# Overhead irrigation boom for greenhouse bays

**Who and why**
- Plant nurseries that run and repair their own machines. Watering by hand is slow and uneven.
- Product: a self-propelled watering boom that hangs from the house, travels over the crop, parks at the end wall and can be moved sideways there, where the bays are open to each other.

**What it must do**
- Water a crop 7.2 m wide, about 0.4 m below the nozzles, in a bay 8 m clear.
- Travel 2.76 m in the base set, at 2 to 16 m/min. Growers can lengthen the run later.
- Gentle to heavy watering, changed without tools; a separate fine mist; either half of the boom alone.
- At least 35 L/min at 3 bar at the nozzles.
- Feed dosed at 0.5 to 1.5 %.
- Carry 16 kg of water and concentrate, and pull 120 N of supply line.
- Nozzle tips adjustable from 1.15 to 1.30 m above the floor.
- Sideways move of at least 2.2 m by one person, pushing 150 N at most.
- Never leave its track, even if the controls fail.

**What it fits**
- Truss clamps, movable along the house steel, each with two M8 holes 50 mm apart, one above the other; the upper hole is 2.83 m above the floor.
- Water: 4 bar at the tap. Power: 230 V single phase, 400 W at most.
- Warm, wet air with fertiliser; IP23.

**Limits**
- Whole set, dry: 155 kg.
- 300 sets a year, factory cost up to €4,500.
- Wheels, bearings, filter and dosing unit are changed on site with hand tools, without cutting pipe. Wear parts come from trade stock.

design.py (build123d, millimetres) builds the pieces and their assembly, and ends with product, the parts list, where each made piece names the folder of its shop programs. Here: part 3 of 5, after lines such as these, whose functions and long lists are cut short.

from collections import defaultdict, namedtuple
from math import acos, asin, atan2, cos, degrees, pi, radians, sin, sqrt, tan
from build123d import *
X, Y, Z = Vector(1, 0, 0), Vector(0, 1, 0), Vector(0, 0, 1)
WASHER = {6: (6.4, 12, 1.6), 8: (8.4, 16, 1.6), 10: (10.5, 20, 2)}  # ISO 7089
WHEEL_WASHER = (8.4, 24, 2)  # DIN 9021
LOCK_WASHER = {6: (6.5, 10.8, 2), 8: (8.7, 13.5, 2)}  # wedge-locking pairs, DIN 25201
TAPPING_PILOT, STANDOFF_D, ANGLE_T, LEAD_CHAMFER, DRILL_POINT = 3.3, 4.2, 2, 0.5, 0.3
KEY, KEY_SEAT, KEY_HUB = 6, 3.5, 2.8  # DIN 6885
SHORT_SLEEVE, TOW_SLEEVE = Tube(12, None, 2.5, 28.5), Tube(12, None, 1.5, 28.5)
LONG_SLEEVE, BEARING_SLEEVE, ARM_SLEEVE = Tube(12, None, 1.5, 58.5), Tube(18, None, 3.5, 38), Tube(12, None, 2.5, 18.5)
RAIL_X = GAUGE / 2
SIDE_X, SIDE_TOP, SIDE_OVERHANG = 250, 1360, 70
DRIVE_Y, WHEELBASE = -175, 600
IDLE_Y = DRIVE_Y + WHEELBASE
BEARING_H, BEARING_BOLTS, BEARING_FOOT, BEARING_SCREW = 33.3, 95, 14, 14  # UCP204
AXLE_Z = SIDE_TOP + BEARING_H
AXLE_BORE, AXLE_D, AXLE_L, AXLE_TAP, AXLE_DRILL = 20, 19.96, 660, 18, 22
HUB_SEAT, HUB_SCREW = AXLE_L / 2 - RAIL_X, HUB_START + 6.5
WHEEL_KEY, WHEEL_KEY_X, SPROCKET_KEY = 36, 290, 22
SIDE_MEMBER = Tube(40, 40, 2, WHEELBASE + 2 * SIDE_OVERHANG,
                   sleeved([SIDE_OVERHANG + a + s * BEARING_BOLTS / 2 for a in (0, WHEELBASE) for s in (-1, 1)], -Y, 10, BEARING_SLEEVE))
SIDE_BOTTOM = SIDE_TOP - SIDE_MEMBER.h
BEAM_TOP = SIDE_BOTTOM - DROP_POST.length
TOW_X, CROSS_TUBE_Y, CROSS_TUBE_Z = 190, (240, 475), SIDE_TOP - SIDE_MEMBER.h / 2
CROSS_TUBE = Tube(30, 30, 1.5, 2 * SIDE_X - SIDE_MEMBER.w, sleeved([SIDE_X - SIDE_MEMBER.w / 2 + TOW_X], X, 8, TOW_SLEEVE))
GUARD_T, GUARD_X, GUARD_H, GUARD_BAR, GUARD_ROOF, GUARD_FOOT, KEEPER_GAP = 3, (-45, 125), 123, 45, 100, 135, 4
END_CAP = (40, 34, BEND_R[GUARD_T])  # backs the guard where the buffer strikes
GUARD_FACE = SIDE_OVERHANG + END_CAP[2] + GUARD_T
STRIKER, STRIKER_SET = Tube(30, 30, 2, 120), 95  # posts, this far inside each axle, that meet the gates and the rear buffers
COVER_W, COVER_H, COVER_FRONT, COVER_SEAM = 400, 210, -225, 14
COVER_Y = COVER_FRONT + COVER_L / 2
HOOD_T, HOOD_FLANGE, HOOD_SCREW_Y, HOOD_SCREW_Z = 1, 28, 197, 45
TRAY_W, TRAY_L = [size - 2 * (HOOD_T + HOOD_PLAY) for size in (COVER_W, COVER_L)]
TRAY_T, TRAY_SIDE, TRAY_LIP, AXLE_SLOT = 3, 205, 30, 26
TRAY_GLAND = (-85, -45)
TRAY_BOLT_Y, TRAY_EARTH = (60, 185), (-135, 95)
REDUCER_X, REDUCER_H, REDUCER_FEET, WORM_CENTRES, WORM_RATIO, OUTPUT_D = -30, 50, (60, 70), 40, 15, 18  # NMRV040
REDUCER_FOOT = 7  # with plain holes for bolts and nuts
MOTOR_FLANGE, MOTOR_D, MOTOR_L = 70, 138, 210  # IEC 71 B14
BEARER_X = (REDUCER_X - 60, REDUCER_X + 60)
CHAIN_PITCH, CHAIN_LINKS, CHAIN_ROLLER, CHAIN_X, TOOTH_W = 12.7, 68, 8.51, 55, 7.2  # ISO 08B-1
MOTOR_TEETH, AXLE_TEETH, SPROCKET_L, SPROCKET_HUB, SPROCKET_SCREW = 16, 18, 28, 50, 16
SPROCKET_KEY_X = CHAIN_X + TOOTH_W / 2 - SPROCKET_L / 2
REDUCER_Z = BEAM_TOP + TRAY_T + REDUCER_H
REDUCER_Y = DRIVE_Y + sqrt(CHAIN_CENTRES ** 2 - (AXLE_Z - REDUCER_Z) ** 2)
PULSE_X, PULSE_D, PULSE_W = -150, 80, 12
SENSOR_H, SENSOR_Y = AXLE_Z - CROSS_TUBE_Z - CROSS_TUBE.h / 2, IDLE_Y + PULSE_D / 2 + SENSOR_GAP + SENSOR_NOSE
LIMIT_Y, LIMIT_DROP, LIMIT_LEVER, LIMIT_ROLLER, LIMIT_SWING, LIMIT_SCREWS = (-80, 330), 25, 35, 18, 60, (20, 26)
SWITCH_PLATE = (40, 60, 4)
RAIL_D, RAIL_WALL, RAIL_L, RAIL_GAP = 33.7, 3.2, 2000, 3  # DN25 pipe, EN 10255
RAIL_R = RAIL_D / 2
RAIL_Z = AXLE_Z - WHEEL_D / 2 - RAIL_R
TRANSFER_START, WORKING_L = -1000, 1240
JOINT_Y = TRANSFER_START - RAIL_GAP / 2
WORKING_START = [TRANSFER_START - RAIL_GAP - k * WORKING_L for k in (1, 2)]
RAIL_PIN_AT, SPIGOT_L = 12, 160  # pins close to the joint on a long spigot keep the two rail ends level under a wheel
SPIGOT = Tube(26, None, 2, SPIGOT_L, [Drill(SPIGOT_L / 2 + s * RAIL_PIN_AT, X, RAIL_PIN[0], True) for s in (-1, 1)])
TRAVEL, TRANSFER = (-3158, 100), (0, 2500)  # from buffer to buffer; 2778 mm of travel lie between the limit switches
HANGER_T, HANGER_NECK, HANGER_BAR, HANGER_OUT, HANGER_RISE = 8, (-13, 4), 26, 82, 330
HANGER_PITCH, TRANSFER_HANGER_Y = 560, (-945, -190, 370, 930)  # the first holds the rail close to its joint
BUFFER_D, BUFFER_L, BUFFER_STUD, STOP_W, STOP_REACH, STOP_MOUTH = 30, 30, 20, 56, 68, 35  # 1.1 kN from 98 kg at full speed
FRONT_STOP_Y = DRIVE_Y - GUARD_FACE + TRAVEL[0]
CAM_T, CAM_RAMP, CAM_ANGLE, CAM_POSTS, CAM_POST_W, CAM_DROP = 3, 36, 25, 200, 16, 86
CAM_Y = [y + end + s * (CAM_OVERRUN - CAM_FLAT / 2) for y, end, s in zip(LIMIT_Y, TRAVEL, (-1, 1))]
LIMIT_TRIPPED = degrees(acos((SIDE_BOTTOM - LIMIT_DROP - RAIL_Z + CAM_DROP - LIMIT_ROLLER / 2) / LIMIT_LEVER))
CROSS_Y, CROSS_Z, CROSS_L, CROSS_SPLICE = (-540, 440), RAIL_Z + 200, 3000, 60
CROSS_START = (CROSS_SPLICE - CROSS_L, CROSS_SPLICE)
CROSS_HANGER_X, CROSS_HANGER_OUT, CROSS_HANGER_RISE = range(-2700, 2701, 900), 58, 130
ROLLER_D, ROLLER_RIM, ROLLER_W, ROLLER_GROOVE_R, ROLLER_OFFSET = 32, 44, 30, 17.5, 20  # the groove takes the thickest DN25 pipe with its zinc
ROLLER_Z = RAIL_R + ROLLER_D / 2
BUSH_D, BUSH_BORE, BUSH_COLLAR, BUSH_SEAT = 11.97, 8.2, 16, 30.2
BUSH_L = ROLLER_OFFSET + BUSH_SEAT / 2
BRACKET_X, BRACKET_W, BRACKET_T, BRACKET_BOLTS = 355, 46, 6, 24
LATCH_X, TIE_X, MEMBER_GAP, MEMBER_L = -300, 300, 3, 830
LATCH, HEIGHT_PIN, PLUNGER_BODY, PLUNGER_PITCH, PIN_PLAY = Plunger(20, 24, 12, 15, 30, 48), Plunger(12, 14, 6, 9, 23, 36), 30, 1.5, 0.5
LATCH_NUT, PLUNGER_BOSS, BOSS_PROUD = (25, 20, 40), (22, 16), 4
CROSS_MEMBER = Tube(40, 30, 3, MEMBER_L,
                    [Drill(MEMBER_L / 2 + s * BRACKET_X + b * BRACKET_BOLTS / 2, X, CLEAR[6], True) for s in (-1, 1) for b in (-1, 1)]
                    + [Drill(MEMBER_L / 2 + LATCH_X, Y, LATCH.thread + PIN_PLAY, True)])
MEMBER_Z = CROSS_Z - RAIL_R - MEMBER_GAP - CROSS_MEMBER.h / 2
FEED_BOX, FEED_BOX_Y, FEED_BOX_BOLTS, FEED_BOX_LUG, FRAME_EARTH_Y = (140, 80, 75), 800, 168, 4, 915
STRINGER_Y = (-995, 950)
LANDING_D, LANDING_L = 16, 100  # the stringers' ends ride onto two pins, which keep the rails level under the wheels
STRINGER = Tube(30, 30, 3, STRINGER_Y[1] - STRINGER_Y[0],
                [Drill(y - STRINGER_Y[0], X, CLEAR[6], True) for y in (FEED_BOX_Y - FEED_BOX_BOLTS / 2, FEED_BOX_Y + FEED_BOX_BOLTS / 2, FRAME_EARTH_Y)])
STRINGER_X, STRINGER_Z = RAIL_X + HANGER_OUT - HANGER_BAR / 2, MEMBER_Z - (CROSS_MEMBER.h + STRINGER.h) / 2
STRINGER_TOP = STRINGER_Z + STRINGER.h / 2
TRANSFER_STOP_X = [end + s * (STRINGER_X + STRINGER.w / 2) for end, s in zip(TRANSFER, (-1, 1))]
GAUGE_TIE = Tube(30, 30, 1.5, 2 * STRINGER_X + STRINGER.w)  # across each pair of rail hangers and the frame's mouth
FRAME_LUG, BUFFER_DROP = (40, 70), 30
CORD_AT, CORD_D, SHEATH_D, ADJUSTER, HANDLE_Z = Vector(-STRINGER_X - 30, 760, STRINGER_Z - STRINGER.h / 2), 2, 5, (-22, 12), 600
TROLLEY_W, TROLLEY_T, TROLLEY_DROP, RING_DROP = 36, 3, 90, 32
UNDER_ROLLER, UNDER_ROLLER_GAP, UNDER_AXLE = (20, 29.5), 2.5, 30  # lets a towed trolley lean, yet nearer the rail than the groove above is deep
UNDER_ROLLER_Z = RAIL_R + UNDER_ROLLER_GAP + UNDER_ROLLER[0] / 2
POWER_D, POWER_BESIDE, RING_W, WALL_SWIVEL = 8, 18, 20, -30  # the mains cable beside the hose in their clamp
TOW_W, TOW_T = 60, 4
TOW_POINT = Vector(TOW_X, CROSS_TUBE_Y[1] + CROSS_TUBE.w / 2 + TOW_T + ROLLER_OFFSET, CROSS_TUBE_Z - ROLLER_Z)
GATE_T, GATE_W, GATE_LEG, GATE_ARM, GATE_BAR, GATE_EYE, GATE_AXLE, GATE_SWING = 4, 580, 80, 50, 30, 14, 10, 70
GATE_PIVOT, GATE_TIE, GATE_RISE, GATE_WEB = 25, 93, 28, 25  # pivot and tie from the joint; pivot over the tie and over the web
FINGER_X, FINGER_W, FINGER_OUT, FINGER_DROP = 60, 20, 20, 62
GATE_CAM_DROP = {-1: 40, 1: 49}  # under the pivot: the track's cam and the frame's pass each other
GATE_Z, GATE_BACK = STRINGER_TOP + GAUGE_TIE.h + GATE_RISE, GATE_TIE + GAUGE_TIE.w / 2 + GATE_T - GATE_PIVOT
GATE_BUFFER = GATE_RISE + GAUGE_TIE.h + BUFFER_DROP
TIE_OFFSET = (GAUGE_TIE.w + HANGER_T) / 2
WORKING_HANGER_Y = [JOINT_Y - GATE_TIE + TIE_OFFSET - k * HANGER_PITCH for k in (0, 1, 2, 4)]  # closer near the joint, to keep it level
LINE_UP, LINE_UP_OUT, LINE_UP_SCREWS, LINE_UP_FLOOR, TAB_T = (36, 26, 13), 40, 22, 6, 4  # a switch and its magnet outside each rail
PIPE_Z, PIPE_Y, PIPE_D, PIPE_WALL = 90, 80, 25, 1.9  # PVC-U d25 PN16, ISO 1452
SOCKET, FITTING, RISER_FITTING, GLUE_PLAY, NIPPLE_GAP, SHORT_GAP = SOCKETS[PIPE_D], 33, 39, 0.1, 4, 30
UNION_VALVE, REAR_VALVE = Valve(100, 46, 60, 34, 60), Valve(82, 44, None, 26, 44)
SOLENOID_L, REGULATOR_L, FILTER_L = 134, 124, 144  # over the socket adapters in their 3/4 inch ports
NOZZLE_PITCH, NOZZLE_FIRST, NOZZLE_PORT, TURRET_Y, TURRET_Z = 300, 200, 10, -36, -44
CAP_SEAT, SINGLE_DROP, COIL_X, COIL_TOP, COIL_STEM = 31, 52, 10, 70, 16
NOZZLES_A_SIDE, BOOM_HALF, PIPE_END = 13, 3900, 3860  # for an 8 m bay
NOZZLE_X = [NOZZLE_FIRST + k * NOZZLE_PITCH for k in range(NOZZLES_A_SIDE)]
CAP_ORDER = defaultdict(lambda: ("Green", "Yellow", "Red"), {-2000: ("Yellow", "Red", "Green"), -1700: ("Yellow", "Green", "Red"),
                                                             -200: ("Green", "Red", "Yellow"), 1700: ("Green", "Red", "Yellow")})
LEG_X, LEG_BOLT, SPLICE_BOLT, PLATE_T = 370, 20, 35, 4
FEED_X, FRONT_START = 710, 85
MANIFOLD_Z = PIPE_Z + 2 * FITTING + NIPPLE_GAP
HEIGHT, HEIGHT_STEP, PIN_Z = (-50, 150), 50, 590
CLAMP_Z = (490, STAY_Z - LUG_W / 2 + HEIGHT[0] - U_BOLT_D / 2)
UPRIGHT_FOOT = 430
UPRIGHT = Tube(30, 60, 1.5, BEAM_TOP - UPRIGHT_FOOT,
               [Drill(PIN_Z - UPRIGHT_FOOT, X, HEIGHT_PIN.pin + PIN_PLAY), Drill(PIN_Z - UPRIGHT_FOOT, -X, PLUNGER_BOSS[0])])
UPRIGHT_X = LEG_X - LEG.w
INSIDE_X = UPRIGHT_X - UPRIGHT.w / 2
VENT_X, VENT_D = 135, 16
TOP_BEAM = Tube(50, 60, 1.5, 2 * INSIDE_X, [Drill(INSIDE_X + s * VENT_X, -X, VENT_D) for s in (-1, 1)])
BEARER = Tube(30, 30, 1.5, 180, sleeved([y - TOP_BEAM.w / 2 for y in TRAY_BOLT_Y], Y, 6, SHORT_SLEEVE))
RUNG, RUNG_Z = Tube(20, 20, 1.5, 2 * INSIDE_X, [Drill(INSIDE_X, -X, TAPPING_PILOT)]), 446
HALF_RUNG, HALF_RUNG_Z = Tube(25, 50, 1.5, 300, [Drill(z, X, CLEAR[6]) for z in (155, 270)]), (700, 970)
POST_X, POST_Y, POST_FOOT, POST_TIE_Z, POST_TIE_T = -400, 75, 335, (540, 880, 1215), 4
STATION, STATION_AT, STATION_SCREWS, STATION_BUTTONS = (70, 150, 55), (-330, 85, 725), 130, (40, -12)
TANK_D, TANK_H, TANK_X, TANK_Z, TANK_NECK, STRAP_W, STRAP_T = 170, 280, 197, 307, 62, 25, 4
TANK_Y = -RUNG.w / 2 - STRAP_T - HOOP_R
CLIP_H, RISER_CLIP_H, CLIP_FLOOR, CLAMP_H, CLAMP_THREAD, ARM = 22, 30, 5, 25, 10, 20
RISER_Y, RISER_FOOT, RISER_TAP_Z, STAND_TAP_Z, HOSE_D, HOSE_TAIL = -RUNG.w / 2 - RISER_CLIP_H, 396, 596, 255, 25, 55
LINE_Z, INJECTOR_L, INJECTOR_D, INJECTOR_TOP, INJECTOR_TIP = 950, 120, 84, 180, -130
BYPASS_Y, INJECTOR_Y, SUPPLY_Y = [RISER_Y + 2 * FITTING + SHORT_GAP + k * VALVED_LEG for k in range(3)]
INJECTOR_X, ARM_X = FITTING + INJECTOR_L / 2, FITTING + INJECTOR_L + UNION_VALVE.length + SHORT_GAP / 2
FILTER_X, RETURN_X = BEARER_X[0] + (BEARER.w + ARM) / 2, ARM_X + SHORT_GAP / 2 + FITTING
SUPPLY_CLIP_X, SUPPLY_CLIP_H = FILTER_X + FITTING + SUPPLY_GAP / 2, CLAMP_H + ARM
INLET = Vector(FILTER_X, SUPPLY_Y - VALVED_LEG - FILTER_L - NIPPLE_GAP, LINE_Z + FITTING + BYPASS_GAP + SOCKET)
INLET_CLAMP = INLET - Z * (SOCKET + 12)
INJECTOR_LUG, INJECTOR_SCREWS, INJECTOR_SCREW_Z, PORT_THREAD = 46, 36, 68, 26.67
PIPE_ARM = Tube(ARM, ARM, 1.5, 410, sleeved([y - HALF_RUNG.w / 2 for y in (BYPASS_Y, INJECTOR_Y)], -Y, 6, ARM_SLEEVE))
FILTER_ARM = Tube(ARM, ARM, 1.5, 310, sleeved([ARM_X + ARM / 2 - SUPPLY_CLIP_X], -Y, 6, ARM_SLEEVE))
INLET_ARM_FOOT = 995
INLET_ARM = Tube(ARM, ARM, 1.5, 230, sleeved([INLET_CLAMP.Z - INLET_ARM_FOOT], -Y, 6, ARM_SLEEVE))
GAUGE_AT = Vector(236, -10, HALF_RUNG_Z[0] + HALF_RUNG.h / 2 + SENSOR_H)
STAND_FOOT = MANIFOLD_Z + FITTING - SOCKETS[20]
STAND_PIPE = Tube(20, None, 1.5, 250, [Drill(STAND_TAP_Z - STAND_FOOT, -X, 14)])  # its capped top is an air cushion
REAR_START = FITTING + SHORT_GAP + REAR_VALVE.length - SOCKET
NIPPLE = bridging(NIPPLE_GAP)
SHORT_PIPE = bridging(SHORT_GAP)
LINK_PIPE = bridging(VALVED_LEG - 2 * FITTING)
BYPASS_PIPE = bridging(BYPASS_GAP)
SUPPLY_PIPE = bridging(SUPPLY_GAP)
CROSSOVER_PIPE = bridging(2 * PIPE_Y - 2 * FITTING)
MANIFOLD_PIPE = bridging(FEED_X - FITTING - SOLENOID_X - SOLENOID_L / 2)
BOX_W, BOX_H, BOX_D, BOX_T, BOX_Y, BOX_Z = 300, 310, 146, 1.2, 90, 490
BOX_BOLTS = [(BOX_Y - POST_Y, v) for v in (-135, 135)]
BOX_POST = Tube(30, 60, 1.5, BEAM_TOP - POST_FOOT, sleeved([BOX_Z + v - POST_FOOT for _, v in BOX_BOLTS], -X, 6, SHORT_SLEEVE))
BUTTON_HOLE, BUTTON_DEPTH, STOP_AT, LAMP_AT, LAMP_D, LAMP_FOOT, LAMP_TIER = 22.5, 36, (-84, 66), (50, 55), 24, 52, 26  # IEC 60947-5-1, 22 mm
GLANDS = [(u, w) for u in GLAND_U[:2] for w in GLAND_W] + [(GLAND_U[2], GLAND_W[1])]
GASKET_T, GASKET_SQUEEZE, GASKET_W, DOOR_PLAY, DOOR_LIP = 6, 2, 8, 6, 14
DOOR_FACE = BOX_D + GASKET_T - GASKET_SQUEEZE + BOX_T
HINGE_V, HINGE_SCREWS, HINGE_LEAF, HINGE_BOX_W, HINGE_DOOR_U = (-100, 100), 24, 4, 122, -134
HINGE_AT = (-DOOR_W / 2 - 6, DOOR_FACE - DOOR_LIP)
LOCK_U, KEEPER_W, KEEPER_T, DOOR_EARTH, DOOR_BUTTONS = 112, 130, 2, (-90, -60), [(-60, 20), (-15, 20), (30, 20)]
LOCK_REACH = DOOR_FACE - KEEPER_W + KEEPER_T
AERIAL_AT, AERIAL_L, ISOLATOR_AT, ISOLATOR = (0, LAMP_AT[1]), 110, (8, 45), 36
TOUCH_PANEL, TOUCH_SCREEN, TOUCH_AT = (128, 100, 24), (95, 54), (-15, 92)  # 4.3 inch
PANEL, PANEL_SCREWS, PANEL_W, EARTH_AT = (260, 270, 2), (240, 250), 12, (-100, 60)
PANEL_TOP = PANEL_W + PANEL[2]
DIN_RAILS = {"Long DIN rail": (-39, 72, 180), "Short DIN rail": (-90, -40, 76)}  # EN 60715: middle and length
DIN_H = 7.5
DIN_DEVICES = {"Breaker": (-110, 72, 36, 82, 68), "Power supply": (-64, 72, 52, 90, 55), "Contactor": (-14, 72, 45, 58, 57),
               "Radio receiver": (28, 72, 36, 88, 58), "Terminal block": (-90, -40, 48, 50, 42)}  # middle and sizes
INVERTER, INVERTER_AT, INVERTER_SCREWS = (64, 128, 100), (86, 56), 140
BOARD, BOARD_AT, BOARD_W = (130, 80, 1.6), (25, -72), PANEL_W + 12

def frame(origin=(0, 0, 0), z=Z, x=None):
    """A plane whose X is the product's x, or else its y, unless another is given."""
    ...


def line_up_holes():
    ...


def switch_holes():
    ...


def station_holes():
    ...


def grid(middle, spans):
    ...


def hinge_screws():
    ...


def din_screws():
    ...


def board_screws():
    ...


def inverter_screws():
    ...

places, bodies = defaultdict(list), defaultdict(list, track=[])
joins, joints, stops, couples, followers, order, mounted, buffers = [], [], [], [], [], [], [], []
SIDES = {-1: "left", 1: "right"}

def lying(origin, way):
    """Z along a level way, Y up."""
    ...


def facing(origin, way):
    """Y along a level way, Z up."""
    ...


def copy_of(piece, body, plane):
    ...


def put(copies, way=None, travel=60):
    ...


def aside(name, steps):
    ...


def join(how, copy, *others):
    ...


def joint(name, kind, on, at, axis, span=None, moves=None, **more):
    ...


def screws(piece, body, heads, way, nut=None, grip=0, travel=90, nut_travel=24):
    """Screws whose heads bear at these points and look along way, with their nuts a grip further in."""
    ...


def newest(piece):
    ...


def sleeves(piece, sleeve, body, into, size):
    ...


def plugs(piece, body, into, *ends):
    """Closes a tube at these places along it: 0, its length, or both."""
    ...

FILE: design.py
def rolling(hinge, slide, wheel, rail):
    couples.append({"follows": hinge, "drive": slide, "between": [wheel, rail], "friction": True})


def roller_on(piece, name, body, slide, rail, axis_point, side, plate_t):
    """A grooved roller with two ball bearings on its bush, bolted to a plate that stands on one side of the rail."""
    centre = axis_point + Z * ROLLER_Z
    roller = copy_of(piece, joint(name, "hinge", body, centre, side), frame(centre, side, side.cross(Z)))
    rolling(name, slide, roller, rail)
    fitted = [put(roller)]
    for way in (side, -side):
        seat = frame(centre + way * ROLLER_W / 2, -way)
        fitted.append(put([join("press", copy_of("Outer ring", name, seat), roller), copy_of("Inner ring", body, seat)], way, 20))
    end, under_head = centre - side * BUSH_SEAT / 2, WASHER[8][2]
    return [put(copy_of("Roller bush", body, frame(centre + side * ROLLER_OFFSET, -side)), -side), put(aside(name + " with bearings", fitted), -side),
            *screws("Washer M8", body, [end], -side),
            *screws("Bolt M8x55", body, [end - side * under_head], -side, "Nut M8", under_head + BUSH_L + plate_t)]


def swivel(body):
    return WALL_SWIVEL if body.startswith("wall") else 0


def hose_plate(body, axis_point, side, piece="Trolley plate", t=TROLLEY_T):
    """A plate with the hose ring under its foot."""
    foot = axis_point - Z * TROLLEY_DROP
    return [put(copy_of(piece, body, facing(foot + side * (ROLLER_OFFSET + t), side))),
            put(copy_of("Hose ring", body, frame(foot, -Z, X.rotate(Axis.Z, swivel(body)))), -Z), *screws("Nut M6", body, [foot + Z * t], Z, travel=24)]


def trolley(name, on, rail, axis_point, side, axis, towed_by, span, share):
    """Hooked on from the side, then made captive by a second roller under the rail."""
    body = joint(name, "slide", on, axis_point, axis, [end * share for end in span])
    couples.append({"follows": name, "drive": towed_by, "ratio": share, "cable": True})
    steps = hose_plate(body, axis_point, side) + roller_on("Trolley roller", name + " roller", body, name, rail, axis_point, side, TROLLEY_T)
    head = axis_point - Z * UNDER_ROLLER_Z + side * (ROLLER_OFFSET - UNDER_AXLE)
    seat = frame(head + side * (UNDER_AXLE + UNDER_ROLLER[1]) / 2, -side)
    return [{"put": [aside(name, steps)], "path": [Z * 10, side * 60]},
            put(copy_of("Under roller", joint(name + " under roller", "hinge", body, seat.origin, side), seat), -side),
            *screws("Shoulder screw 8x30", body, [head], -side, "Nut M6", UNDER_AXLE + TROLLEY_T)]


def hose_anchor(name, body, axis_point, side):
    """A trolley plate bolted to the rail's side."""
    plate = aside(name, hose_plate(body, axis_point + side * (RAIL_R - ROLLER_OFFSET) - Z * ROLLER_Z, side))
    return [put(plate, side), *screws("Bolt M8x50", body, [axis_point - side * RAIL_R], -side, "Nut M8", RAIL_D + TROLLEY_T)]


def plunger(name, unit, size, on, at, way):
    """An index plunger whose pin is pulled along way."""
    parts = [copy_of(unit + " body", on, frame(at, way)), copy_of(unit + " pin", name, frame(at, way))]
    joint(name, "slide", on, at, way, (0, size.stroke), holds_by=parts)
    return put(parts, way)


def end_stop(body, rail, axis_point, toward, out):
    """The step that welds the lug on; its buffer waits until the weldment is galvanised."""
    face = Vector(axis_point) - toward * BUFFER_L
    buffers.extend(screws("Buffer", body, [face + out * STOP_REACH], toward, "Nut M8", HANGER_T, BUFFER_STUD + 2))
    return put(join("weld", copy_of("Stop lug", body, frame(face, -toward, out)), rail), out)


def end_cam(body, rail, y):
    posts = [join("weld", copy_of("Cam post", body, lying((-RAIL_X, y + s * CAM_POSTS / 2, RAIL_Z), Y)), rail) for s in SIDES]
    return [put(posts, -Z), put(join("weld", copy_of("End cam", body, frame((-RAIL_X, y, RAIL_Z - CAM_DROP))), *posts), -Z)]


def weldment(name, steps):
    """MIG welded and galvanised, then given its buffers."""
    steps = steps + buffers
    buffers.clear()
    return aside(name, steps)


def splice(ends, way, near, far, onward):
    """Pins spigots into the ends of the near rails, then hangs the next length, with the far rails, on them."""
    across = Z.cross(way)

    def pins(rails, s):
        return put([join("press", copy_of("Rail pin", "track", frame(end + way * s * RAIL_PIN_AT, across)), rail) for end, rail in zip(ends, rails)], across, 36)

    spigots = [copy_of("Rail spigot", "track", lying(end - way * SPIGOT.length / 2, way)) for end in ends]
    return [put(spigots, way, SPIGOT.length), pins(near, -1), put(onward, way, SPIGOT.length), pins(far, 1)]


def rail_mouth(body, e, rails, tie, line_up):
    """The open ends of two rails, on side e of the joint: their gate, the cam for the other side's gate, and the line-up switches or their magnets."""
    name, away, axis = f"{body} gate", Y * e, X * e
    pivot, opened = Vector(0, JOINT_Y, GATE_Z) + away * GATE_PIVOT, degrees(asin(FINGER_OUT / GATE_CAM_DROP[-e]))
    tip = pivot - axis * FINGER_X - away * 2 * GATE_PIVOT - Z * GATE_CAM_DROP[e]
    seats = [frame((s * (RAIL_X + LINE_UP_OUT), JOINT_Y + e * (RAIL_GAP + LINE_UP[1]) / 2, RAIL_Z), Z, X * s) for s in SIDES]
    steps = [put([join("weld", copy_of("Gate lug", body, lying(pivot + X * s * (GATE_W + GATE_AXLE) / 2, axis)), tie) for s in SIDES], Z),
             put(join("weld", copy_of("Gate cam", body, facing(tip, away)), tie), -away),
             put([join("weld", copy_of("Switch tab", body, seat), rail) for seat, rail in zip(seats, rails)], Z),
             put([copy_of(line_up, body, seat) for seat in seats], -Z),
             *screws("Screw M4x10", body, [seat.from_local_coords((*p, -LINE_UP_FLOOR)) for seat in seats for p in line_up_holes()], -Z)]
    swung = frame(pivot, Z.rotate(Axis.X, e * opened), axis)
    gate = copy_of("Gate", joint(name, "hinge", body, pivot, axis, (-opened, GATE_SWING - opened)), swung)
    followers.append({"joint": name, "between": [gate, "Gate cam-1" if e > 0 else "Gate cam-2"], "toward": -1})
    stops.append({"joint": name, "at": -opened, "between": [gate, tie]})
    pads = [swung.from_local_coords((s * SIDE_X, GATE_BACK, -GATE_BUFFER)) for s in SIDES]
    steps.append(put(aside(name, [put(gate), *screws("Buffer", name, pads, swung.y_dir, "Nut M8", GATE_T, BUFFER_STUD + 2)]), Z, 200))
    for s in SIDES:
        steps += screws("Shoulder screw 8x10", name, [pivot + X * s * (GATE_W / 2 + GATE_AXLE)], X * s, "Nut M6", GATE_AXLE + GATE_T, 30)
    return steps


def build_working_track():
    """Each length is a welded ladder of two rails, their hangers and gauge ties. Two bolts hold each hanger to a truss clamp of the house."""
    lengths, rails = [], []
    for start in WORKING_START:
        ys = [y for y in WORKING_HANGER_Y if start < y < start + WORKING_L]
        pair = [copy_of("Working rail", "track", lying((s * RAIL_X, start, RAIL_Z), Y)) for s in SIDES]
        ties = [copy_of("Gauge tie", "track", lying((-GAUGE_TIE.length / 2, y - TIE_OFFSET, STRINGER_TOP + GAUGE_TIE.h / 2), X)) for y in ys]
        left, right = [[join("weld", copy_of("Rail hanger", "track", lying((s * RAIL_X, y, RAIL_Z), Y * -s)), rail, tie) for y, tie in zip(ys, ties)]
                       for s, rail in zip(SIDES, pair)]
        mounted.extend(left + right)
        steps = [put(pair[0]), put(left, -X), put(ties, -Y), put(right, Y), put(pair[1], -X)]
        if not lengths:
            roots = [lying((s * STRINGER_X, ys[0] + HANGER_T / 2, STRINGER_Z - (STRINGER.h + LANDING_D) / 2), Y) for s in SIDES]
            steps.append(put([join("weld", copy_of("Landing pin", "track", root), first) for root, first in zip(roots, (left[0], right[0]))], Y))
            steps += rail_mouth("track", -1, pair, ties[0], "Line-up magnet")
        else:
            steps += [end_stop("track", rail, (s * RAIL_X, FRONT_STOP_Y, RAIL_Z), Y, X * -s) for s, rail in zip(SIDES, pair)]
            steps += end_cam("track", pair[0], CAM_Y[0])
            stops.append({"joint": "travel", "at": TRAVEL[0], "between": ["Left guard-1", newest("Buffer")]})
        for tie in ties:
            steps += plugs("Bearer plug", "track", tie, 0, GAUGE_TIE.length)
        lengths.append(weldment(f"working track {len(lengths) + 1}", steps))
        rails.append(pair)
    return [put(lengths[0], -Y, 200), *splice([Vector(s * RAIL_X, WORKING_START[0], RAIL_Z) for s in SIDES], -Y, *rails, lengths[1])]


def build_cross_track():
    steps = []
    for s, y in zip(SIDES, CROSS_Y):
        lengths, rails = [], []
        for k, (e, start) in enumerate(zip(SIDES, CROSS_START)):
            rail = copy_of("Cross rail", "track", lying((start, y, CROSS_Z), X))
            hangers = [join("weld", copy_of("Cross hanger", "track", lying((x, y, CROSS_Z), X * s)), rail) for x in CROSS_HANGER_X if start < x < start + CROSS_L]
            mounted.extend(hangers)
            welds = [put(rail), put(hangers, Y * s)]
            if e > 0 or s < 0:  # no stop among the trolleys
                welds.append(end_stop("track", rail, (TRANSFER_STOP_X[k], y, CROSS_Z), X * -e, -Z))
            if s < 0:
                stops.append({"joint": "transfer", "at": TRANSFER[k], "between": [f"Stringer-{k + 1}", newest("Buffer")]})
            lengths.append(weldment(f"cross track {len(places['Cross rail'])}", welds))
            rails.append([rail])
        steps += [put(lengths[0], -Z), *splice([Vector(CROSS_SPLICE, y, CROSS_Z)], X, *rails, lengths[1])]
    return steps


def fit_latch(body):
    """The bay latch, and the cord that works it from the floor."""
    under = Vector(LATCH_X, CROSS_Y[0], STRINGER_TOP)
    cord = joint("latch cord", "cord", body, CORD_AT + Z * ADJUSTER[0], -Z, (0, LATCH.stroke))
    couples.append({"follows": "latch", "drive": cord, "ratio": 1, "cable": True})
    return [put(copy_of("Latch nut", body, lying(under + Z * (CROSS_MEMBER.wall + LATCH_NUT[1] / 2), X)), -X, 150),
            plunger("latch", "Latch", LATCH, body, under, -Z), *screws("Cord adjuster", body, [CORD_AT], Z, "Nut M8", HANGER_T),
            put(copy_of("Pull handle", cord, frame((CORD_AT.X, CORD_AT.Y, HANDLE_Z))), -Z)]


FEED = lying((STRINGER_X - STRINGER.w / 2, FEED_BOX_Y, STRINGER_Z), -X)


def fit_feed_box(body):
    """The contactor that feeds the carriage while the rails are in line, and the frame's earth bolt."""
    outer = STRINGER_X + STRINGER.w / 2
    ties = [join("tie", copy_of("Frame cable tie", body, frame((s * STRINGER_X, y, STRINGER_Z), Y, Z * -s)), f"Stringer-{k}")
            for k, s in enumerate(SIDES, 1) for y in range(-400, 400, 350)]
    return [put(copy_of("Feed box", body, FEED), -X),
            *screws("Bolt M6x45", body, [(outer, FEED_BOX_Y + s * FEED_BOX_BOLTS / 2, STRINGER_Z) for s in SIDES], X, "Nut M6", STRINGER.w + FEED_BOX_LUG,
                    nut_travel=90),
            *screws("Earth bolt", body, [(outer, FRAME_EARTH_Y, STRINGER_Z)], X, "Nut M6", STRINGER.w), {"put": ties, "in_place": "tied"}]

def build_transfer_frame():
    body = joint("transfer", "slide", "track", (0, CROSS_Y[0], CROSS_Z), X, TRANSFER, "transfer frame", after={"latch cord": LATCH.stroke})
    members = [copy_of("Cross member", body, lying((-MEMBER_L / 2, y, MEMBER_Z), X)) for y in CROSS_Y]
    ties = [join("weld", copy_of("Transfer tie", body, lying((s * TIE_X, CROSS_Y[0] + CROSS_MEMBER.w / 2, MEMBER_Z), Y)), *members) for s in SIDES]
    steps = [put(members[0]), put(ties, Y), put(members[1], Y)]
    stringers = [join("weld", copy_of("Stringer", body, lying((s * STRINGER_X, STRINGER_Y[0], STRINGER_Z), Y)), *members) for s in SIDES]
    rails = [copy_of("Transfer rail", body, lying((s * RAIL_X, TRANSFER_START, RAIL_Z), Y)) for s in SIDES]
    for s, stringer, rail in zip(SIDES, stringers, rails):
        hangers = [join("weld", copy_of("Transfer hanger", body, lying((s * RAIL_X, y, RAIL_Z), Y * -s)), stringer, rail) for y in TRANSFER_HANGER_Y]
        steps += [put(stringer, -Z), put(hangers, -Z), put(rail, X * -s)]
    mouth = copy_of("Gauge tie", body, lying((-GAUGE_TIE.length / 2, JOINT_Y + GATE_TIE, STRINGER_TOP + GAUGE_TIE.h / 2), X))
    pads = [Vector(s * SIDE_X, CROSS_Y[1] + CROSS_MEMBER.w / 2, STRINGER_TOP - BUFFER_DROP) for s in SIDES]
    steps += [put(join("weld", mouth, *stringers), Z), *end_cam(body, rails[0], CAM_Y[1]),
              put([join("weld", copy_of("Frame lug", body, lying(p, Y)), members[1]) for p in pads], Y),
              put(join("weld", copy_of("Frame lug", body, facing(CORD_AT - Z * HANGER_T, X)), stringers[0]), -Z),
              *rail_mouth(body, 1, rails, mouth, "Line-up switch"), *screws("Buffer", body, pads, -Y, "Nut M8", HANGER_T, BUFFER_STUD + 2),
              *fit_latch(body), *fit_feed_box(body), *plugs("Lead plug", body, mouth, 0, GAUGE_TIE.length)]
    stops.append({"joint": "travel", "at": TRAVEL[1], "between": ["Striker-4", newest("Buffer")]})
    for k in (1, 2):
        steps += [*plugs("Member plug", body, f"Cross member-{k}", 0, MEMBER_L), *plugs("Stringer plug", body, f"Stringer-{k}", 0, STRINGER.length)]
    steps = [put(weldment("transfer frame", steps), -Z, 300)]
    for k, (y, inward) in enumerate(zip(CROSS_Y, (Y, -Y)), 1):
        for s in SIDES:
            point, name = Vector(s * BRACKET_X, y, CROSS_Z), f"{SIDES[s]} transfer wheel {k}"
            heads = [Vector(s * BRACKET_X + b * BRACKET_BOLTS / 2, y, MEMBER_Z) + inward * (ROLLER_OFFSET + BRACKET_T) for b in SIDES]
            wheel = aside(name, [put(copy_of("Wheel bracket", body, lying(point + Z * ROLLER_Z + inward * ROLLER_OFFSET, inward))),
                                 *roller_on("Transfer wheel", name, body, "transfer", f"Cross rail-{2 * k - (s < 0)}", point, inward, BRACKET_T)])
            steps += [put(wheel, Z, 120), *screws("Bolt M6x55", body, heads, inward, "Nut M6", CROSS_MEMBER.w + BRACKET_T)]
    return steps


def weld_carriage():
    """TIG welds throughout."""
    steps = []

    def weld(piece, plane, way, *to):
        steps.append(put(join("weld", copy_of(piece, "carriage", plane), *to), way, 70))
        return steps[-1]["put"][0]

    beam = weld("Top beam", lying((-INSIDE_X, 0, BEAM_TOP - TOP_BEAM.h / 2), X), None)
    uprights, members = {}, {}
    for s in SIDES:
        uprights[s] = weld("Upright", frame((s * UPRIGHT_X, 0, UPRIGHT_FOOT), Z, X * s), X * s, beam)
        weld("Plunger boss", frame((s * (INSIDE_X - BOSS_PROUD), 0, PIN_Z), X * s), X * -s, uprights[s])
        post = weld("Drop post", frame((s * SIDE_X, 0, BEAM_TOP)), Z, beam)
        members[s] = weld("Side member", lying((s * SIDE_X, DRIVE_Y - SIDE_OVERHANG, CROSS_TUBE_Z), Y), Z, post)
        for y, e in zip((DRIVE_Y, IDLE_Y), SIDES):
            weld("End cap", lying((s * SIDE_X, y + e * SIDE_OVERHANG, SIDE_TOP - END_CAP[1] / 2), Y * e), Y * e, members[s])
            weld("Striker", frame((s * SIDE_X, y - e * (STRIKER_SET + STRIKER.h / 2), SIDE_TOP)), Z, members[s])
        for z in CLAMP_Z:
            weld("Clamp plate", frame((s * INSIDE_X, 0, z), X * -s), X * -s, uprights[s])
    cross_tubes = [weld("Cross tube", lying((-CROSS_TUBE.length / 2, y, CROSS_TUBE_Z), X), Z, *members.values()) for y in CROSS_TUBE_Y]
    weld("Instrument bracket", facing((PULSE_X, SENSOR_Y, AXLE_Z - SENSOR_H), Y), Z, cross_tubes[1])
    for x in BEARER_X:
        weld("Bearer", lying((x, TOP_BEAM.w / 2, BEAM_TOP - BEARER.h / 2), Y), Y, beam)
    for y in LIMIT_Y:
        weld("Switch plate", lying((SWITCH_PLATE[2] / 2 - SIDE_X, y, SIDE_BOTTOM), -X), -Z, members[-1])
    rung = weld("Rung", lying((-INSIDE_X, 0, RUNG_Z), X), -Z, *uprights.values())
    lower, upper = [weld("Half rung", frame((INSIDE_X, 0, z), -X, Y * e), -Y, uprights[1]) for z, e in zip(HALF_RUNG_Z, SIDES)]
    weld("Instrument bracket", facing(GAUGE_AT - Z * SENSOR_H, -Y), Z, lower)
    weld("Injector bracket", facing((INJECTOR_X, INJECTOR_Y - INJECTOR_LUG, HALF_RUNG_Z[1] + HALF_RUNG.h / 2), Y), Z, upper)
    arm = weld("Pipe arm", lying((ARM_X, HALF_RUNG.w / 2, LINE_Z + CLAMP_H + PIPE_ARM.h / 2), Y), Y, upper)
    weld("Filter arm", lying((ARM_X + PIPE_ARM.w / 2, SUPPLY_Y, LINE_Z + SUPPLY_CLIP_H + FILTER_ARM.h / 2), -X), Z, arm)
    weld("Inlet arm", frame((FILTER_X, INLET_CLAMP.Y + CLAMP_H + ARM / 2, INLET_ARM_FOOT)), X, "Bearer-1")
    hoop = weld("Tank hoop", frame((TANK_X, TANK_Y, RUNG_Z)), -Y, rung)
    weld("Tank stirrup", frame((TANK_X, TANK_Y + RUNG.w / 2, TANK_Z - STRAP_T)), -Z, hoop, rung)
    ties = [weld("Post tie", frame((-UPRIGHT_X, UPRIGHT.h / 2, z)), Y, uprights[-1]) for z in POST_TIE_Z]
    weld("Box post", frame((POST_X, POST_Y, POST_FOOT)), -X, *ties)
    weld("Station plate", lying(STATION_AT, X), Y, uprights[-1])
    return steps


def trim_carriage():
    body = "carriage"
    vents = [frame((s * VENT_X, -TOP_BEAM.w / 2, BEAM_TOP - TOP_BEAM.h / 2), -Y) for s in SIDES]
    steps = [put([join("snap", copy_of("Vent plug", body, vent), "Top beam-1") for vent in vents], -Y)]
    for k in (1, 2):
        steps += [sleeves("Bearing sleeve", BEARING_SLEEVE, body, f"Side member-{k}", SIDE_MEMBER),
                  sleeves("Short sleeve", SHORT_SLEEVE, body, f"Bearer-{k}", BEARER), *plugs("Bearer plug", body, f"Bearer-{k}", BEARER.length),
                  *plugs("Post plug", body, f"Upright-{k}", 0, UPRIGHT.length), *plugs("Rung plug", body, f"Half rung-{k}", HALF_RUNG.length)]
    for k in range(1, 5):
        steps += plugs("Striker plug", body, f"Striker-{k}", STRIKER.length)
    for arm, size in (("Pipe arm-1", PIPE_ARM), ("Filter arm-1", FILTER_ARM), ("Inlet arm-1", INLET_ARM)):
        steps.append(sleeves("Arm sleeve", ARM_SLEEVE, body, arm, size))
    return [*steps, sleeves("Tow sleeve", TOW_SLEEVE, body, "Cross tube-2", CROSS_TUBE), *plugs("Arm plug", body, "Pipe arm-1", PIPE_ARM.length),
            *plugs("Arm plug", body, "Filter arm-1", 0, FILTER_ARM.length),
            sleeves("Short sleeve", SHORT_SLEEVE, body, "Box post-1", BOX_POST), *plugs("Post plug", body, "Box post-1", 0, BOX_POST.length)]


def build_axle(piece, y, driven):
    """The axle with its sprocket or pulse wheel, bearings and wheels. Set screws go in with locking compound, which is left off"""
    middle = Vector(0, y, AXLE_Z)
    body = joint(piece.lower(), "hinge", "carriage", middle, X)
    seat = middle + Z * (AXLE_BORE / 2 - KEY_SEAT)
    steps = [put(copy_of(piece, body, frame(middle)))]
    if driven:
        steps += [put(copy_of("Sprocket key", body, frame(seat + X * SPROCKET_KEY_X)), Z),
                  put(copy_of("Axle sprocket", body, frame(middle + X * CHAIN_X, X, Z)), X, AXLE_L / 2),
                  *screws("Set screw M6x10", body, [middle + X * (CHAIN_X - SPROCKET_SCREW) + Y * (AXLE_D / 2 + 10)], Y)]
    else:
        face = middle + X * (PULSE_X - PULSE_W / 2)
        steps += [put(copy_of("Pulse wheel", body, frame(face, X, Z)), -X, AXLE_L / 2),
                  *screws("Set screw M6x10", body, [middle + X * PULSE_X + Z * (AXLE_D / 2 + 10)], Z)]
    for s in SIDES:
        out = X * s
        bearing, wheel = frame(middle + out * SIDE_X, Z, out), frame(middle + out * RAIL_X, out, Z)
        hub = copy_of("Wheel hub", body, wheel)
        tread = join("overmould", copy_of("Wheel tread", body, wheel), hub)
        steps += [put([copy_of("Pillow block", "carriage", bearing), copy_of("Bearing ring", body, bearing)], out, 110),
                  *screws("Set screw M6x6", body, [middle + out * (SIDE_X - BEARING_SCREW) + Z * (AXLE_D / 2 + 6)], Z),
                  put(copy_of("Wheel key", body, frame(seat + out * WHEEL_KEY_X)), Z),
                  put(aside(f"{SIDES[s]} wheel of the {body}", [put(hub), put(tread, out, 90)]), out, 70),
                  *screws("Wheel washer", body, [middle + out * AXLE_L / 2], out),
                  *screws("Lock washer M8", body, [middle + out * (AXLE_L / 2 + WHEEL_WASHER[2])], out),
                  *screws("Cap screw M8x16", body, [middle + out * (AXLE_L / 2 + WHEEL_WASHER[2] + LOCK_WASHER[8][2])], out),
                  *screws("Set screw M6x10", body, [wheel.from_local_coords((0, AXLE_D / 2 + 10, HUB_SCREW))], wheel.y_dir)]
    rolling(body, "travel", tread, "Transfer rail-2")
    return aside(body, steps)


def build_drive():
    body, output = "carriage", Vector(REDUCER_X, REDUCER_Y, REDUCER_Z)
    motor = frame(output + Z * WORM_CENTRES - Y * MOTOR_FLANGE, -Y)
    shaft, rotor = joint("reducer shaft", "hinge", body, output, X), joint("motor rotor", "hinge", body, motor.origin, Y)
    couples.append({"follows": shaft, "drive": "drive axle", "between": ["Motor sprocket-1", "Axle sprocket-1"], "belt": "Chain-1"})
    couples.append({"follows": rotor, "drive": shaft, "ratio": WORM_RATIO, "between": ["Motor rotor-1", "Worm wheel-1"], "unit": True})
    teeth = Vector(CHAIN_X, REDUCER_Y, REDUCER_Z)
    gearmotor = aside("gearmotor", [
        put([copy_of("Worm reducer", body, frame(output)), copy_of("Worm wheel", shaft, frame(output)),
             copy_of("Motor", body, motor), copy_of("Motor rotor", rotor, motor)]),
        put(copy_of("Sprocket key", shaft, frame((SPROCKET_KEY_X, REDUCER_Y, REDUCER_Z + OUTPUT_D / 2 - KEY_SEAT))), Z, 10),
        put(copy_of("Motor sprocket", shaft, frame(teeth, X, Z)), X),
        *screws("Set screw M6x10", shaft, [teeth - X * SPROCKET_SCREW + Y * (OUTPUT_D / 2 + 10)], Y)])
    hood_screws = [Vector(0, COVER_Y + e * HOOD_SCREW_Y, BEAM_TOP + HOOD_SCREW_Z) for e in SIDES]
    tray = copy_of("Drive tray", body, frame((0, COVER_Y, BEAM_TOP)))
    nuts = [put([join("press", copy_of("Clinch nut M4", body, frame(p + X * s * (TRAY_W / 2 - TRAY_T), X * -s)), tray) for p in hood_screws], X * -s)
            for s in SIDES]
    feet = [Vector(x, y, BEAM_TOP) for x, y in grid((REDUCER_X, REDUCER_Y), REDUCER_FEET)]
    earth = [put(join("press", copy_of("Earth stud", body, frame((*TRAY_EARTH, BEAM_TOP))), tray), -Z),
             *screws("Nut M6", body, [(*TRAY_EARTH, BEAM_TOP + TRAY_T)], Z)]
    pads = [put([join("glue", copy_of("Hood pad", body, frame(p + X * s * TRAY_W / 2, X * s)), tray) for p in hood_screws], X * s) for s in SIDES]
    steps = [put(aside("drive tray", [put(tray), *nuts, *earth, *pads, *screws("Gland", body, [(*TRAY_GLAND, BEAM_TOP)], -Z, "Gland nut", TRAY_T)]), Z, 200),
             *screws("Bolt M6x45", body, [(x, y, BEAM_TOP + TRAY_T) for x in BEARER_X for y in TRAY_BOLT_Y], Z, "Nut M6", TRAY_T + BEARER.h),
             put(gearmotor, Z, 220), *screws("Washer M6", body, feet, -Z), *screws("Lock washer M6", body, [p - Z * WASHER[6][2] for p in feet], -Z),
             *screws("Bolt M6x25", body, [p - Z * (WASHER[6][2] + LOCK_WASHER[6][2]) for p in feet], -Z),
             *[{"put": [copy_of("Nut M6", body, frame(p + Z * (TRAY_T + REDUCER_FOOT)))], "path": [Z * 12, X * (p.X - REDUCER_X) / 2]} for p in feet],
             *screws("Pulse sensor", body, [(PULSE_X, SENSOR_Y, AXLE_Z)], Y, "Sensor nut", ANGLE_T, nut_travel=40)]
    for piece, y, end in (("Drive axle", DRIVE_Y, -1), ("Idle axle", IDLE_Y, 1)):
        steps.append(put(build_axle(piece, y, end < 0), Z, 100))
        for s in SIDES:
            corner = (s * SIDE_X, y + end * GUARD_FACE, SIDE_BOTTOM - GUARD_T)
            steps.append(put(copy_of("Right guard" if s == end else "Left guard", body, facing(corner, Y * end)), Y * end, 150))
            seats = [Vector(s * SIDE_X, y + e * BEARING_BOLTS / 2, SIDE_TOP + BEARING_FOOT) for e in SIDES]
            steps += screws("Bolt M10x80", body, [(p.X, p.Y, corner[2]) for p in seats], -Z)
            for part, lift in (("Washer M10", 0), ("Nut M10", WASHER[10][2])):
                steps.append({"put": [copy_of(part, body, frame(p + Z * lift)) for p in seats], "path": [Z * 26, X * s * 150]})
    axle_teeth = Vector(CHAIN_X, DRIVE_Y, AXLE_Z)
    steps += [{"put": [copy_of("Chain", body, frame(axle_teeth, X, (teeth - axle_teeth).normalized()))], "in_place": "opened"},
              put(copy_of("Drive hood", body, frame((0, COVER_Y, BEAM_TOP + COVER_H), -Z)), Z, COVER_H)]
    for s in SIDES:
        steps += screws("Screw M4x10", body, [p + X * s * COVER_W / 2 for p in hood_screws], X * s)
    for y, end, name in zip(LIMIT_Y, SIDES, ("front limit", "rear limit")):
        pivot = lying((-SIDE_X - SWITCH_PLATE[2] / 2, y, SIDE_BOTTOM - LIMIT_DROP), -X)
        tripped = LIMIT_TRIPPED if end > 0 else 0  # the carriage parks on the rear cam
        swung = frame(pivot.origin, -X, pivot.x_dir.rotate(Axis.X, -tripped))
        lever = copy_of("Limit lever", joint(name, "hinge", body, pivot.origin, X * -end, (-tripped, LIMIT_SWING - tripped)), swung)
        followers.append({"joint": name, "between": [lever, f"End cam-{len(places['Limit lever'])}"], "toward": -1})
        steps += [put([copy_of("Limit switch", body, pivot), lever], -X),
                  *screws("Screw M4x30", body, [pivot.from_local_coords((u, v + LIMIT_DROP, 26)) for u, v in switch_holes()], -X)]
    head = Vector(TOW_X, CROSS_TUBE_Y[1] - CROSS_TUBE.w / 2, CROSS_TUBE_Z)
    return [*steps, put(aside("tow plate", hose_plate(body, TOW_POINT, -Y, "Tow plate", TOW_T)), Y),
            {"put": [copy_of("Bolt M8x50", body, frame(head, -Y))], "path": [Y * -110, Z * 150]},
            *screws("Nut M8", body, [head + Y * (CROSS_TUBE.w + TOW_T)], Y, travel=24)]


class Pipework:
    """Cements fittings and pipes on, one after the other."""

    def __init__(self, body, piece, plane):
        self.body, self.last = body, copy_of(piece, body, plane)
        self.steps = [put(self.last)]

    def branch(self, copy, mouth, way):
        self.last, self.mouth, self.way = copy, Vector(mouth), way
        return self

    def cement(self, piece, plane, *inner_parts, travel=20):
        self.last = join("glue", copy_of(piece, self.body, plane), self.last)
        self.steps.append(put([self.last, *inner_parts], self.way, travel))
        return self

    def pipe(self, piece="Nipple", size=NIPPLE):
        start = self.mouth - self.way * SOCKET
        self.mouth += self.way * (size.length - 2 * SOCKET)
        return self.cement(piece, frame(start, self.way))

    def unit(self, piece, length, top=Z, stem=None):
        plane = frame(self.mouth + self.way * length / 2, top, self.way)
        self.mouth += self.way * length
        return self.cement(piece, plane, *([copy_of(*stem, plane)] if stem else []))

    def valve(self, name, top, kind="Valve", size=UNION_VALVE):
        k = len(places[kind + " body"]) + 1
        joint(name, "hinge", self.body, self.mouth + self.way * size.length / 2, top, (0, 90), holds_by=[f"{kind} body-{k}", f"{kind} handle-{k}"])
        return self.unit(kind + " body", size.length, top, (kind + " handle", name))

    def clamp(self, piece, centre, foot):
        self.steps.append(put(join("clamp", copy_of(piece, self.body, frame(centre, -foot, self.way)), self.last), self.way))
        return self

    def elbow(self, onward):
        centre = self.mouth + self.way * FITTING
        self.cement("Elbow", frame(centre, onward, -self.way))
        return self.branch(self.last, centre + onward * FITTING, onward)


def clip_on(piece, body, centre, opening, along, height, pipe):
    return [put(join("snap", copy_of(piece, body, frame(centre, opening, along)), pipe), opening),
            *screws("Tapping screw", body, [Vector(centre) + opening * (CLIP_FLOOR - height)], opening)]


def build_dosing_gear():
    """The injector passes 50 L/min, enough for either row of nozzles; both rows on their largest tips (57 L/min) need the bypass open.

    The injector lifts out between the unions of its two valves; filter, main valve and regulator between those of the inlet and check valves."""
    body, outlet, corner = "carriage", Vector(0, BYPASS_Y, LINE_Z), Vector(RETURN_X, BYPASS_Y, LINE_Z)
    on_bypass, on_injector, on_supply = Vector(ARM_X, BYPASS_Y, LINE_Z), Vector(ARM_X, INJECTOR_Y, LINE_Z), Vector(SUPPLY_CLIP_X, SUPPLY_Y, LINE_Z)
    loop = Pipework(body, "Tee", frame(outlet, X, Y))
    tee = loop.last
    loop.branch(tee, outlet + Y * FITTING, Y).pipe().valve("injector outlet valve", Z).pipe().elbow(X).cement("Port adapter", frame(loop.mouth, X))
    adapter = copy_of("Port adapter", body, frame(loop.mouth + X * INJECTOR_L, -X))
    loop.steps += [put([copy_of(piece, body, frame((INJECTOR_X, INJECTOR_Y, LINE_Z))) for piece in ("Injector", "Injector stem")], X), put(adapter, X)]
    loop.branch(adapter, loop.mouth + X * INJECTOR_L, X).valve("injector inlet valve", Z)
    dosed = loop.pipe("Short pipe", SHORT_PIPE).clamp("Pipe clamp", on_injector, Z).last
    loop.branch(tee, outlet + X * FITTING, X).pipe("Link pipe", LINK_PIPE).valve("bypass valve", -Z)
    bypass = loop.pipe("Bypass pipe", BYPASS_PIPE).clamp("Pipe clamp", on_bypass, Z).last
    header = Pipework(body, "Elbow", frame(corner, Y, -X))
    join("glue", header.last, bypass)
    join("glue", header.branch(header.last, corner + Y * FITTING, Y).pipe("Link pipe", LINK_PIPE).unit("Tee", 2 * FITTING, -X).last, dosed)
    header.pipe().unit("Check valve", UNION_VALVE.length).pipe().elbow(-X)
    loop.steps.append(put(aside("header", header.steps), X, 20))
    loop.branch(header.last, header.mouth, -X).pipe().unit("Regulator", REGULATOR_L, -Y).pipe().unit("Solenoid valve", SOLENOID_L, -Y)
    loop.pipe("Supply pipe", SUPPLY_PIPE).clamp("Supply clip", on_supply, Z).elbow(-Y)
    loop.pipe().unit("Filter", FILTER_L).pipe().valve("inlet valve", Z).pipe().elbow(Z)
    loop.pipe("Bypass pipe", BYPASS_PIPE).clamp("Pipe clamp", INLET_CLAMP, Y).cement("Inlet tail", frame(INLET))
    stub = loop.branch(tee, outlet - Y * FITTING, -Y).pipe("Short pipe", SHORT_PIPE).last
    down = Pipework(body, "Riser elbow", frame((0, RISER_Y, LINE_Z), -Z, Y))
    riser = down.branch(join("glue", down.last, stub), outlet, -Z).cement("Riser", frame((0, RISER_Y, RISER_FOOT)), travel=30).last
    down.cement("Riser saddle", frame((0, RISER_Y, RISER_TAP_Z)), travel=240)
    down.branch(riser, outlet, -Z).cement("Riser cap", frame((0, RISER_Y, RISER_FOOT), -Z), travel=30)
    steps = clip_on("Riser clip", body, (0, RISER_Y, RUNG_Z), -Y, Z, RISER_CLIP_H, riser)
    over_arms = [on_bypass + Z * (CLAMP_H + ARM), on_injector + Z * (CLAMP_H + ARM), on_supply + Z * (SUPPLY_CLIP_H + ARM)]
    steps.append({"put": [aside("dosing circuit", loop.steps)], "path": [Z * -170, Y * 500]})
    for seats, way in ((over_arms, Z), ([INLET_CLAMP + Y * (CLAMP_H + ARM)], Y)):
        steps += [*screws("Washer M6", body, seats, way, travel=10), *screws("Bolt M6x30", body, [p + way * WASHER[6][2] for p in seats], way, travel=32)]
    lug, floor = Vector(INJECTOR_X, INJECTOR_Y - INJECTOR_LUG - PLATE_T, LINE_Z + INJECTOR_SCREW_Z), Vector(TANK_X, TANK_Y, TANK_Z)
    tank = join("rests", copy_of("Tank", body, frame(floor)), "Tank stirrup-1")
    return [*steps, *screws("Screw M5x16", body, [lug + X * s * INJECTOR_SCREWS / 2 for s in SIDES], -Y),
            put(aside("riser", down.steps), -Y), *screws("Gauge", body, [GAUGE_AT], -Y, "Gauge nut", ANGLE_T), put(tank, Z, 160),
            put(join("rests", copy_of("Suction strainer", body, frame(floor + Z * 1.5)), tank), Z, TANK_H),
            put(copy_of("Tank cap", body, frame(floor + Z * TANK_H)), Z)]


BOX = Plane(origin=(POST_X - BOX_POST.w / 2, BOX_Y, BOX_Z), x_dir=-Y, z_dir=-X)
U, V, W = BOX.x_dir, BOX.y_dir, BOX.z_dir


def in_box(u, v, w):
    return BOX.from_local_coords((u, v, w))


def build_control_box():
    body = "carriage"

    def flat(u, v, w):
        return frame(in_box(u, v, w), W, U)

    def pressed(piece, on, points, way, into):
        return put([join("press", copy_of(piece, on, frame(p, way)), into) for p in points], way, 20)

    panel = copy_of("Mounting panel", body, flat(0, 0, PANEL_W))
    rails = {v: copy_of(name, body, flat(u, v, PANEL_TOP)) for name, (u, v, _) in DIN_RAILS.items()}
    gear = aside("wired panel", [
        put(panel), pressed("Standoff", body, [in_box(*p, PANEL_W) for p in board_screws()], W, panel),
        pressed("Clinch nut M4", body, [in_box(*p, PANEL_W) for p in din_screws() + inverter_screws()], -W, panel),
        put(list(rails.values()), W), *screws("Screw M4x10", body, [in_box(*p, PANEL_TOP + 1) for p in din_screws()], W),
        put([join("clamp", copy_of(name, body, flat(u, v, PANEL_TOP + DIN_H)), rails[v]) for name, (u, v, *_) in DIN_DEVICES.items()], -U, 200),
        put(copy_of("Inverter", body, flat(*INVERTER_AT, PANEL_TOP)), W), *screws("Screw M4x10", body, [in_box(*p, PANEL_TOP + 3) for p in inverter_screws()], W),
        put(copy_of("Controller board", body, flat(*BOARD_AT, BOARD_W)), W),
        *screws("Screw M3x8", body, [in_box(*p, BOARD_W + BOARD[2]) for p in board_screws()], W)])
    box, lamp = copy_of("Control box", body, BOX), in_box(LAMP_AT[0], BOX_H / 2, LAMP_AT[1])
    keeper = join("weld", copy_of("Lock keeper", body, frame(in_box(BOX_W / 2 - BOX_T, 0, KEEPER_W), -U, -V)), box)  # spot welds
    tiers = [copy_of(f"{colour} lamp", body, frame(lamp + Z * (LAMP_FOOT + k * LAMP_TIER))) for k, colour in enumerate(("Green", "Amber", "Red"))]
    steps = [put(box), put(keeper, W), pressed("Clinch nut M6", body, [in_box(*p, BOX_T) for p in BOX_BOLTS], W, box),
             pressed("Standoff", body, [in_box(*p, 0) for p in grid((0, 0), PANEL_SCREWS)], W, box),
             pressed("Clinch nut M4", body, [in_box(BOX_T - BOX_W / 2, v, HINGE_BOX_W) for v in hinge_screws()], U, box),
             pressed("Earth stud", body, [in_box(-BOX_W / 2, *EARTH_AT)], U, box), *screws("Nut M6", body, [in_box(BOX_T - BOX_W / 2, *EARTH_AT)], U),
             put(gear, W, BOX_D), *screws("Screw M3x8", body, [in_box(*p, PANEL_TOP) for p in grid((0, 0), PANEL_SCREWS)], W),
             *screws("Gland", body, [in_box(u, -BOX_H / 2, w) for u, w in GLANDS], -V, "Gland nut", BOX_T),
             *screws("Stop collar", body, [in_box(BOX_W / 2, *STOP_AT)], U),
             *screws("Stop button", body, [in_box(BOX_W / 2 + 1, *STOP_AT)], U, "Button nut", BOX_T + 1, nut_travel=BUTTON_DEPTH),
             put([copy_of("Lamp base", body, frame(lamp)), *tiers], Z), *screws("Gland nut", body, [lamp - Z * BOX_T], -Z, travel=14),
             *screws("Aerial", body, [in_box(AERIAL_AT[0], BOX_H / 2, AERIAL_AT[1])], V, "Gland nut", BOX_T, nut_travel=14),
             *screws("Isolator handle", body, [in_box(-BOX_W / 2, *ISOLATOR_AT)], -U, "Isolator", BOX_T, nut_travel=12)]

    door = joint("door", "hinge", body, in_box(HINGE_AT[0], 0, HINGE_AT[1]), -V, (0, 120), after={"door lock": 90}, holds_by="hand")
    lock = flat(LOCK_U, 0, DOOR_FACE)
    cam = joint("door lock", "hinge", door, lock.origin, W, (0, 90), holds_by=["Lock housing-1", "Lock knob-1"])
    leaf, inside = copy_of("Box door", door, frame(in_box(0, 0, DOOR_FACE), -W, U)), DOOR_FACE - BOX_T
    door_steps = [put(leaf), pressed("Clinch nut M4", door, [in_box(HINGE_DOOR_U, v, inside) for v in hinge_screws()], -W, leaf),
                  pressed("Earth stud", door, [in_box(*DOOR_EARTH, DOOR_FACE)], -W, leaf), *screws("Nut M6", door, [in_box(*DOOR_EARTH, inside)], -W),
                  put(join("glue", copy_of("Door gasket", door, flat(0, 0, inside - GASKET_T)), leaf), -W)]
    for piece, p in zip(("Start button", "Halt button", "Speed knob", "Touch panel"), (*DOOR_BUTTONS, TOUCH_AT)):
        door_steps += screws(piece, door, [in_box(*p, DOOR_FACE)], W, "Button nut", BOX_T, nut_travel=BUTTON_DEPTH)
    door_steps += [put([copy_of("Lock housing", door, lock), copy_of("Lock knob", cam, lock)], W), *screws("Button nut", door, [in_box(LOCK_U, 0, inside)], -W),
                   put(copy_of("Lock cam", cam, lock), -W), *screws("Screw M5x12", cam, [lock.origin - W * (LOCK_REACH + 3)], -W)]
    steps = [put(aside("door", door_steps)), {"put": [aside("box", steps)], "path": [U * (DOOR_PLAY - 0.3), W * -60]}]
    for v in HINGE_V:
        pin = flat(HINGE_AT[0], v, HINGE_AT[1])
        steps.append(put([copy_of("Box leaf", body, pin), copy_of("Door leaf", door, pin)], -U))
    steps += [*screws("Screw M4x10", body, [in_box(-BOX_W / 2 - HINGE_LEAF, v, HINGE_BOX_W) for v in hinge_screws()], -U),
              *screws("Screw M4x10", door, [in_box(HINGE_DOOR_U, v, DOOR_FACE + HINGE_LEAF) for v in hinge_screws()], W)]
    station = lying(STATION_AT, X)
    buttons = [copy_of(f"{colour} station button", body, frame(station.from_local_coords((0, v, STATION[2])), X))
               for colour, v in zip(("Red", "Black"), STATION_BUTTONS)]
    return [put(aside("control box", steps), W), *screws("Bolt M6x40", body, [in_box(*p, -BOX_POST.w) for p in BOX_BOLTS], -W),
            put([copy_of("Button station", body, station), *buttons], X),
            *screws("Screw M4x10", body, [station.from_local_coords((*p, 5)) for p in station_holes()], X),
            tie_cables()]


def tie_cables():
    ties = ([("Post cable tie", frame((POST_X, POST_Y, z)), "Box post-1") for z in range(700, 1200, 200)]
            + [("Beam cable tie", frame((s * 215, 0, BEAM_TOP - TOP_BEAM.h / 2), X, -Z), "Top beam-1") for s in SIDES]
            + [("Side cable tie", frame((-SIDE_X, y, CROSS_TUBE_Z), Y, X), "Side member-1") for y in (160, 280)])
    return {"put": [join("tie", copy_of(piece, "carriage", plane), to) for piece, plane, to in ties], "in_place": "tied"}


def turret_at(x):
    """A triple nozzle: its body, the turret, and the caps from the lowest on round by the left."""
    k, hub = len(places["Turret"]) + 1, Vector(x, TURRET_Y - PIPE_Y, PIPE_Z + TURRET_Z)
    body = joint(f"turret {k}", "hinge", "boom", hub, Y, holds_by=[f"Turret body-{k}", f"Turret-{k}"])
    arms = [(-Z).rotate(Axis.Y, 120 * n) for n in range(3)]
    return [copy_of("Turret body", "boom", frame((x, -PIPE_Y, PIPE_Z))), copy_of("Turret", body, frame(hub)),
            *[copy_of(f"{colour} cap", body, frame(hub + arm * CAP_SEAT, arm, Y)) for colour, arm in zip(CAP_ORDER[x], arms)]]

def build_spray_lines():
    body, centre = "boom", Vector(0, PIPE_Y, MANIFOLD_Z)
    run = Pipework(body, "Manifold cross", frame(centre))
    cross = run.last
    stand = run.branch(cross, centre, Z).cement("Stand pipe", frame((0, PIPE_Y, STAND_FOOT))).last
    run.cement("Stand saddle", frame((0, PIPE_Y, STAND_TAP_Z)), travel=200)
    run.branch(stand, centre, Z).cement("Stand cap", frame((0, PIPE_Y, STAND_FOOT + STAND_PIPE.length)))
    tee = run.branch(cross, centre - Z * FITTING, -Z).pipe().cement("Tee", frame((0, PIPE_Y, PIPE_Z))).last
    for s, side in SIDES.items():
        out = X * s
        run.branch(cross, centre + out * FITTING, out).pipe("Supply pipe", SUPPLY_PIPE).unit("Solenoid valve", SOLENOID_L)
        run.pipe("Manifold pipe", MANIFOLD_PIPE).elbow(-Y).pipe("Crossover pipe", CROSSOVER_PIPE).elbow(-Z).pipe()
        front = copy_of("Front pipe", body, lying((s * FRONT_START, -PIPE_Y, PIPE_Z), out))
        steps = [put(front), put(join("glue", copy_of("Feed saddle", body, frame((s * FEED_X, -PIPE_Y, PIPE_Z))), front, run.last), -out, FEED_X)]
        for way, travel, xs in ((-out, FEED_X, NOZZLE_X[:2]), (out, PIPE_END - FEED_X, NOZZLE_X[2:])):
            turrets = [turret_at(s * x) for x in xs]
            joins.extend([parts[0], front, "clamp"] for parts in turrets)
            steps.append(put(sum(turrets, []), way, travel))
        for x, way in ((FRONT_START, -out), (PIPE_END, out)):
            steps.append(put(join("glue", copy_of("Flush cap", body, frame((s * x, -PIPE_Y, PIPE_Z), way)), front), way))
        run.steps.append(put(aside(f"{side} turret line", steps), -Z))
        run.branch(tee, (s * FITTING, PIPE_Y, PIPE_Z), out).pipe("Short pipe", SHORT_PIPE).valve(f"{side} rear valve", Y.rotate(Axis.X, 35), "Rear valve", REAR_VALVE)
        rear = join("glue", copy_of("Rear pipe", body, lying((s * REAR_START, PIPE_Y, PIPE_Z), out)), run.last)
        singles = [part for x in NOZZLE_X for part in (join("clamp", copy_of("Single nozzle", body, frame((s * x, PIPE_Y, PIPE_Z))), rear),
                                                       copy_of("Mist cap", body, frame((s * x, PIPE_Y, PIPE_Z - SINGLE_DROP), -Z, Y)))]
        cap = join("glue", copy_of("Flush cap", body, frame((s * PIPE_END, PIPE_Y, PIPE_Z), out)), rear)
        run.steps.append(put(aside(f"{side} mist line", [put(rear), put(singles, out, PIPE_END), put(cap, out)]), out, 20))
    return aside("spray lines", run.steps)
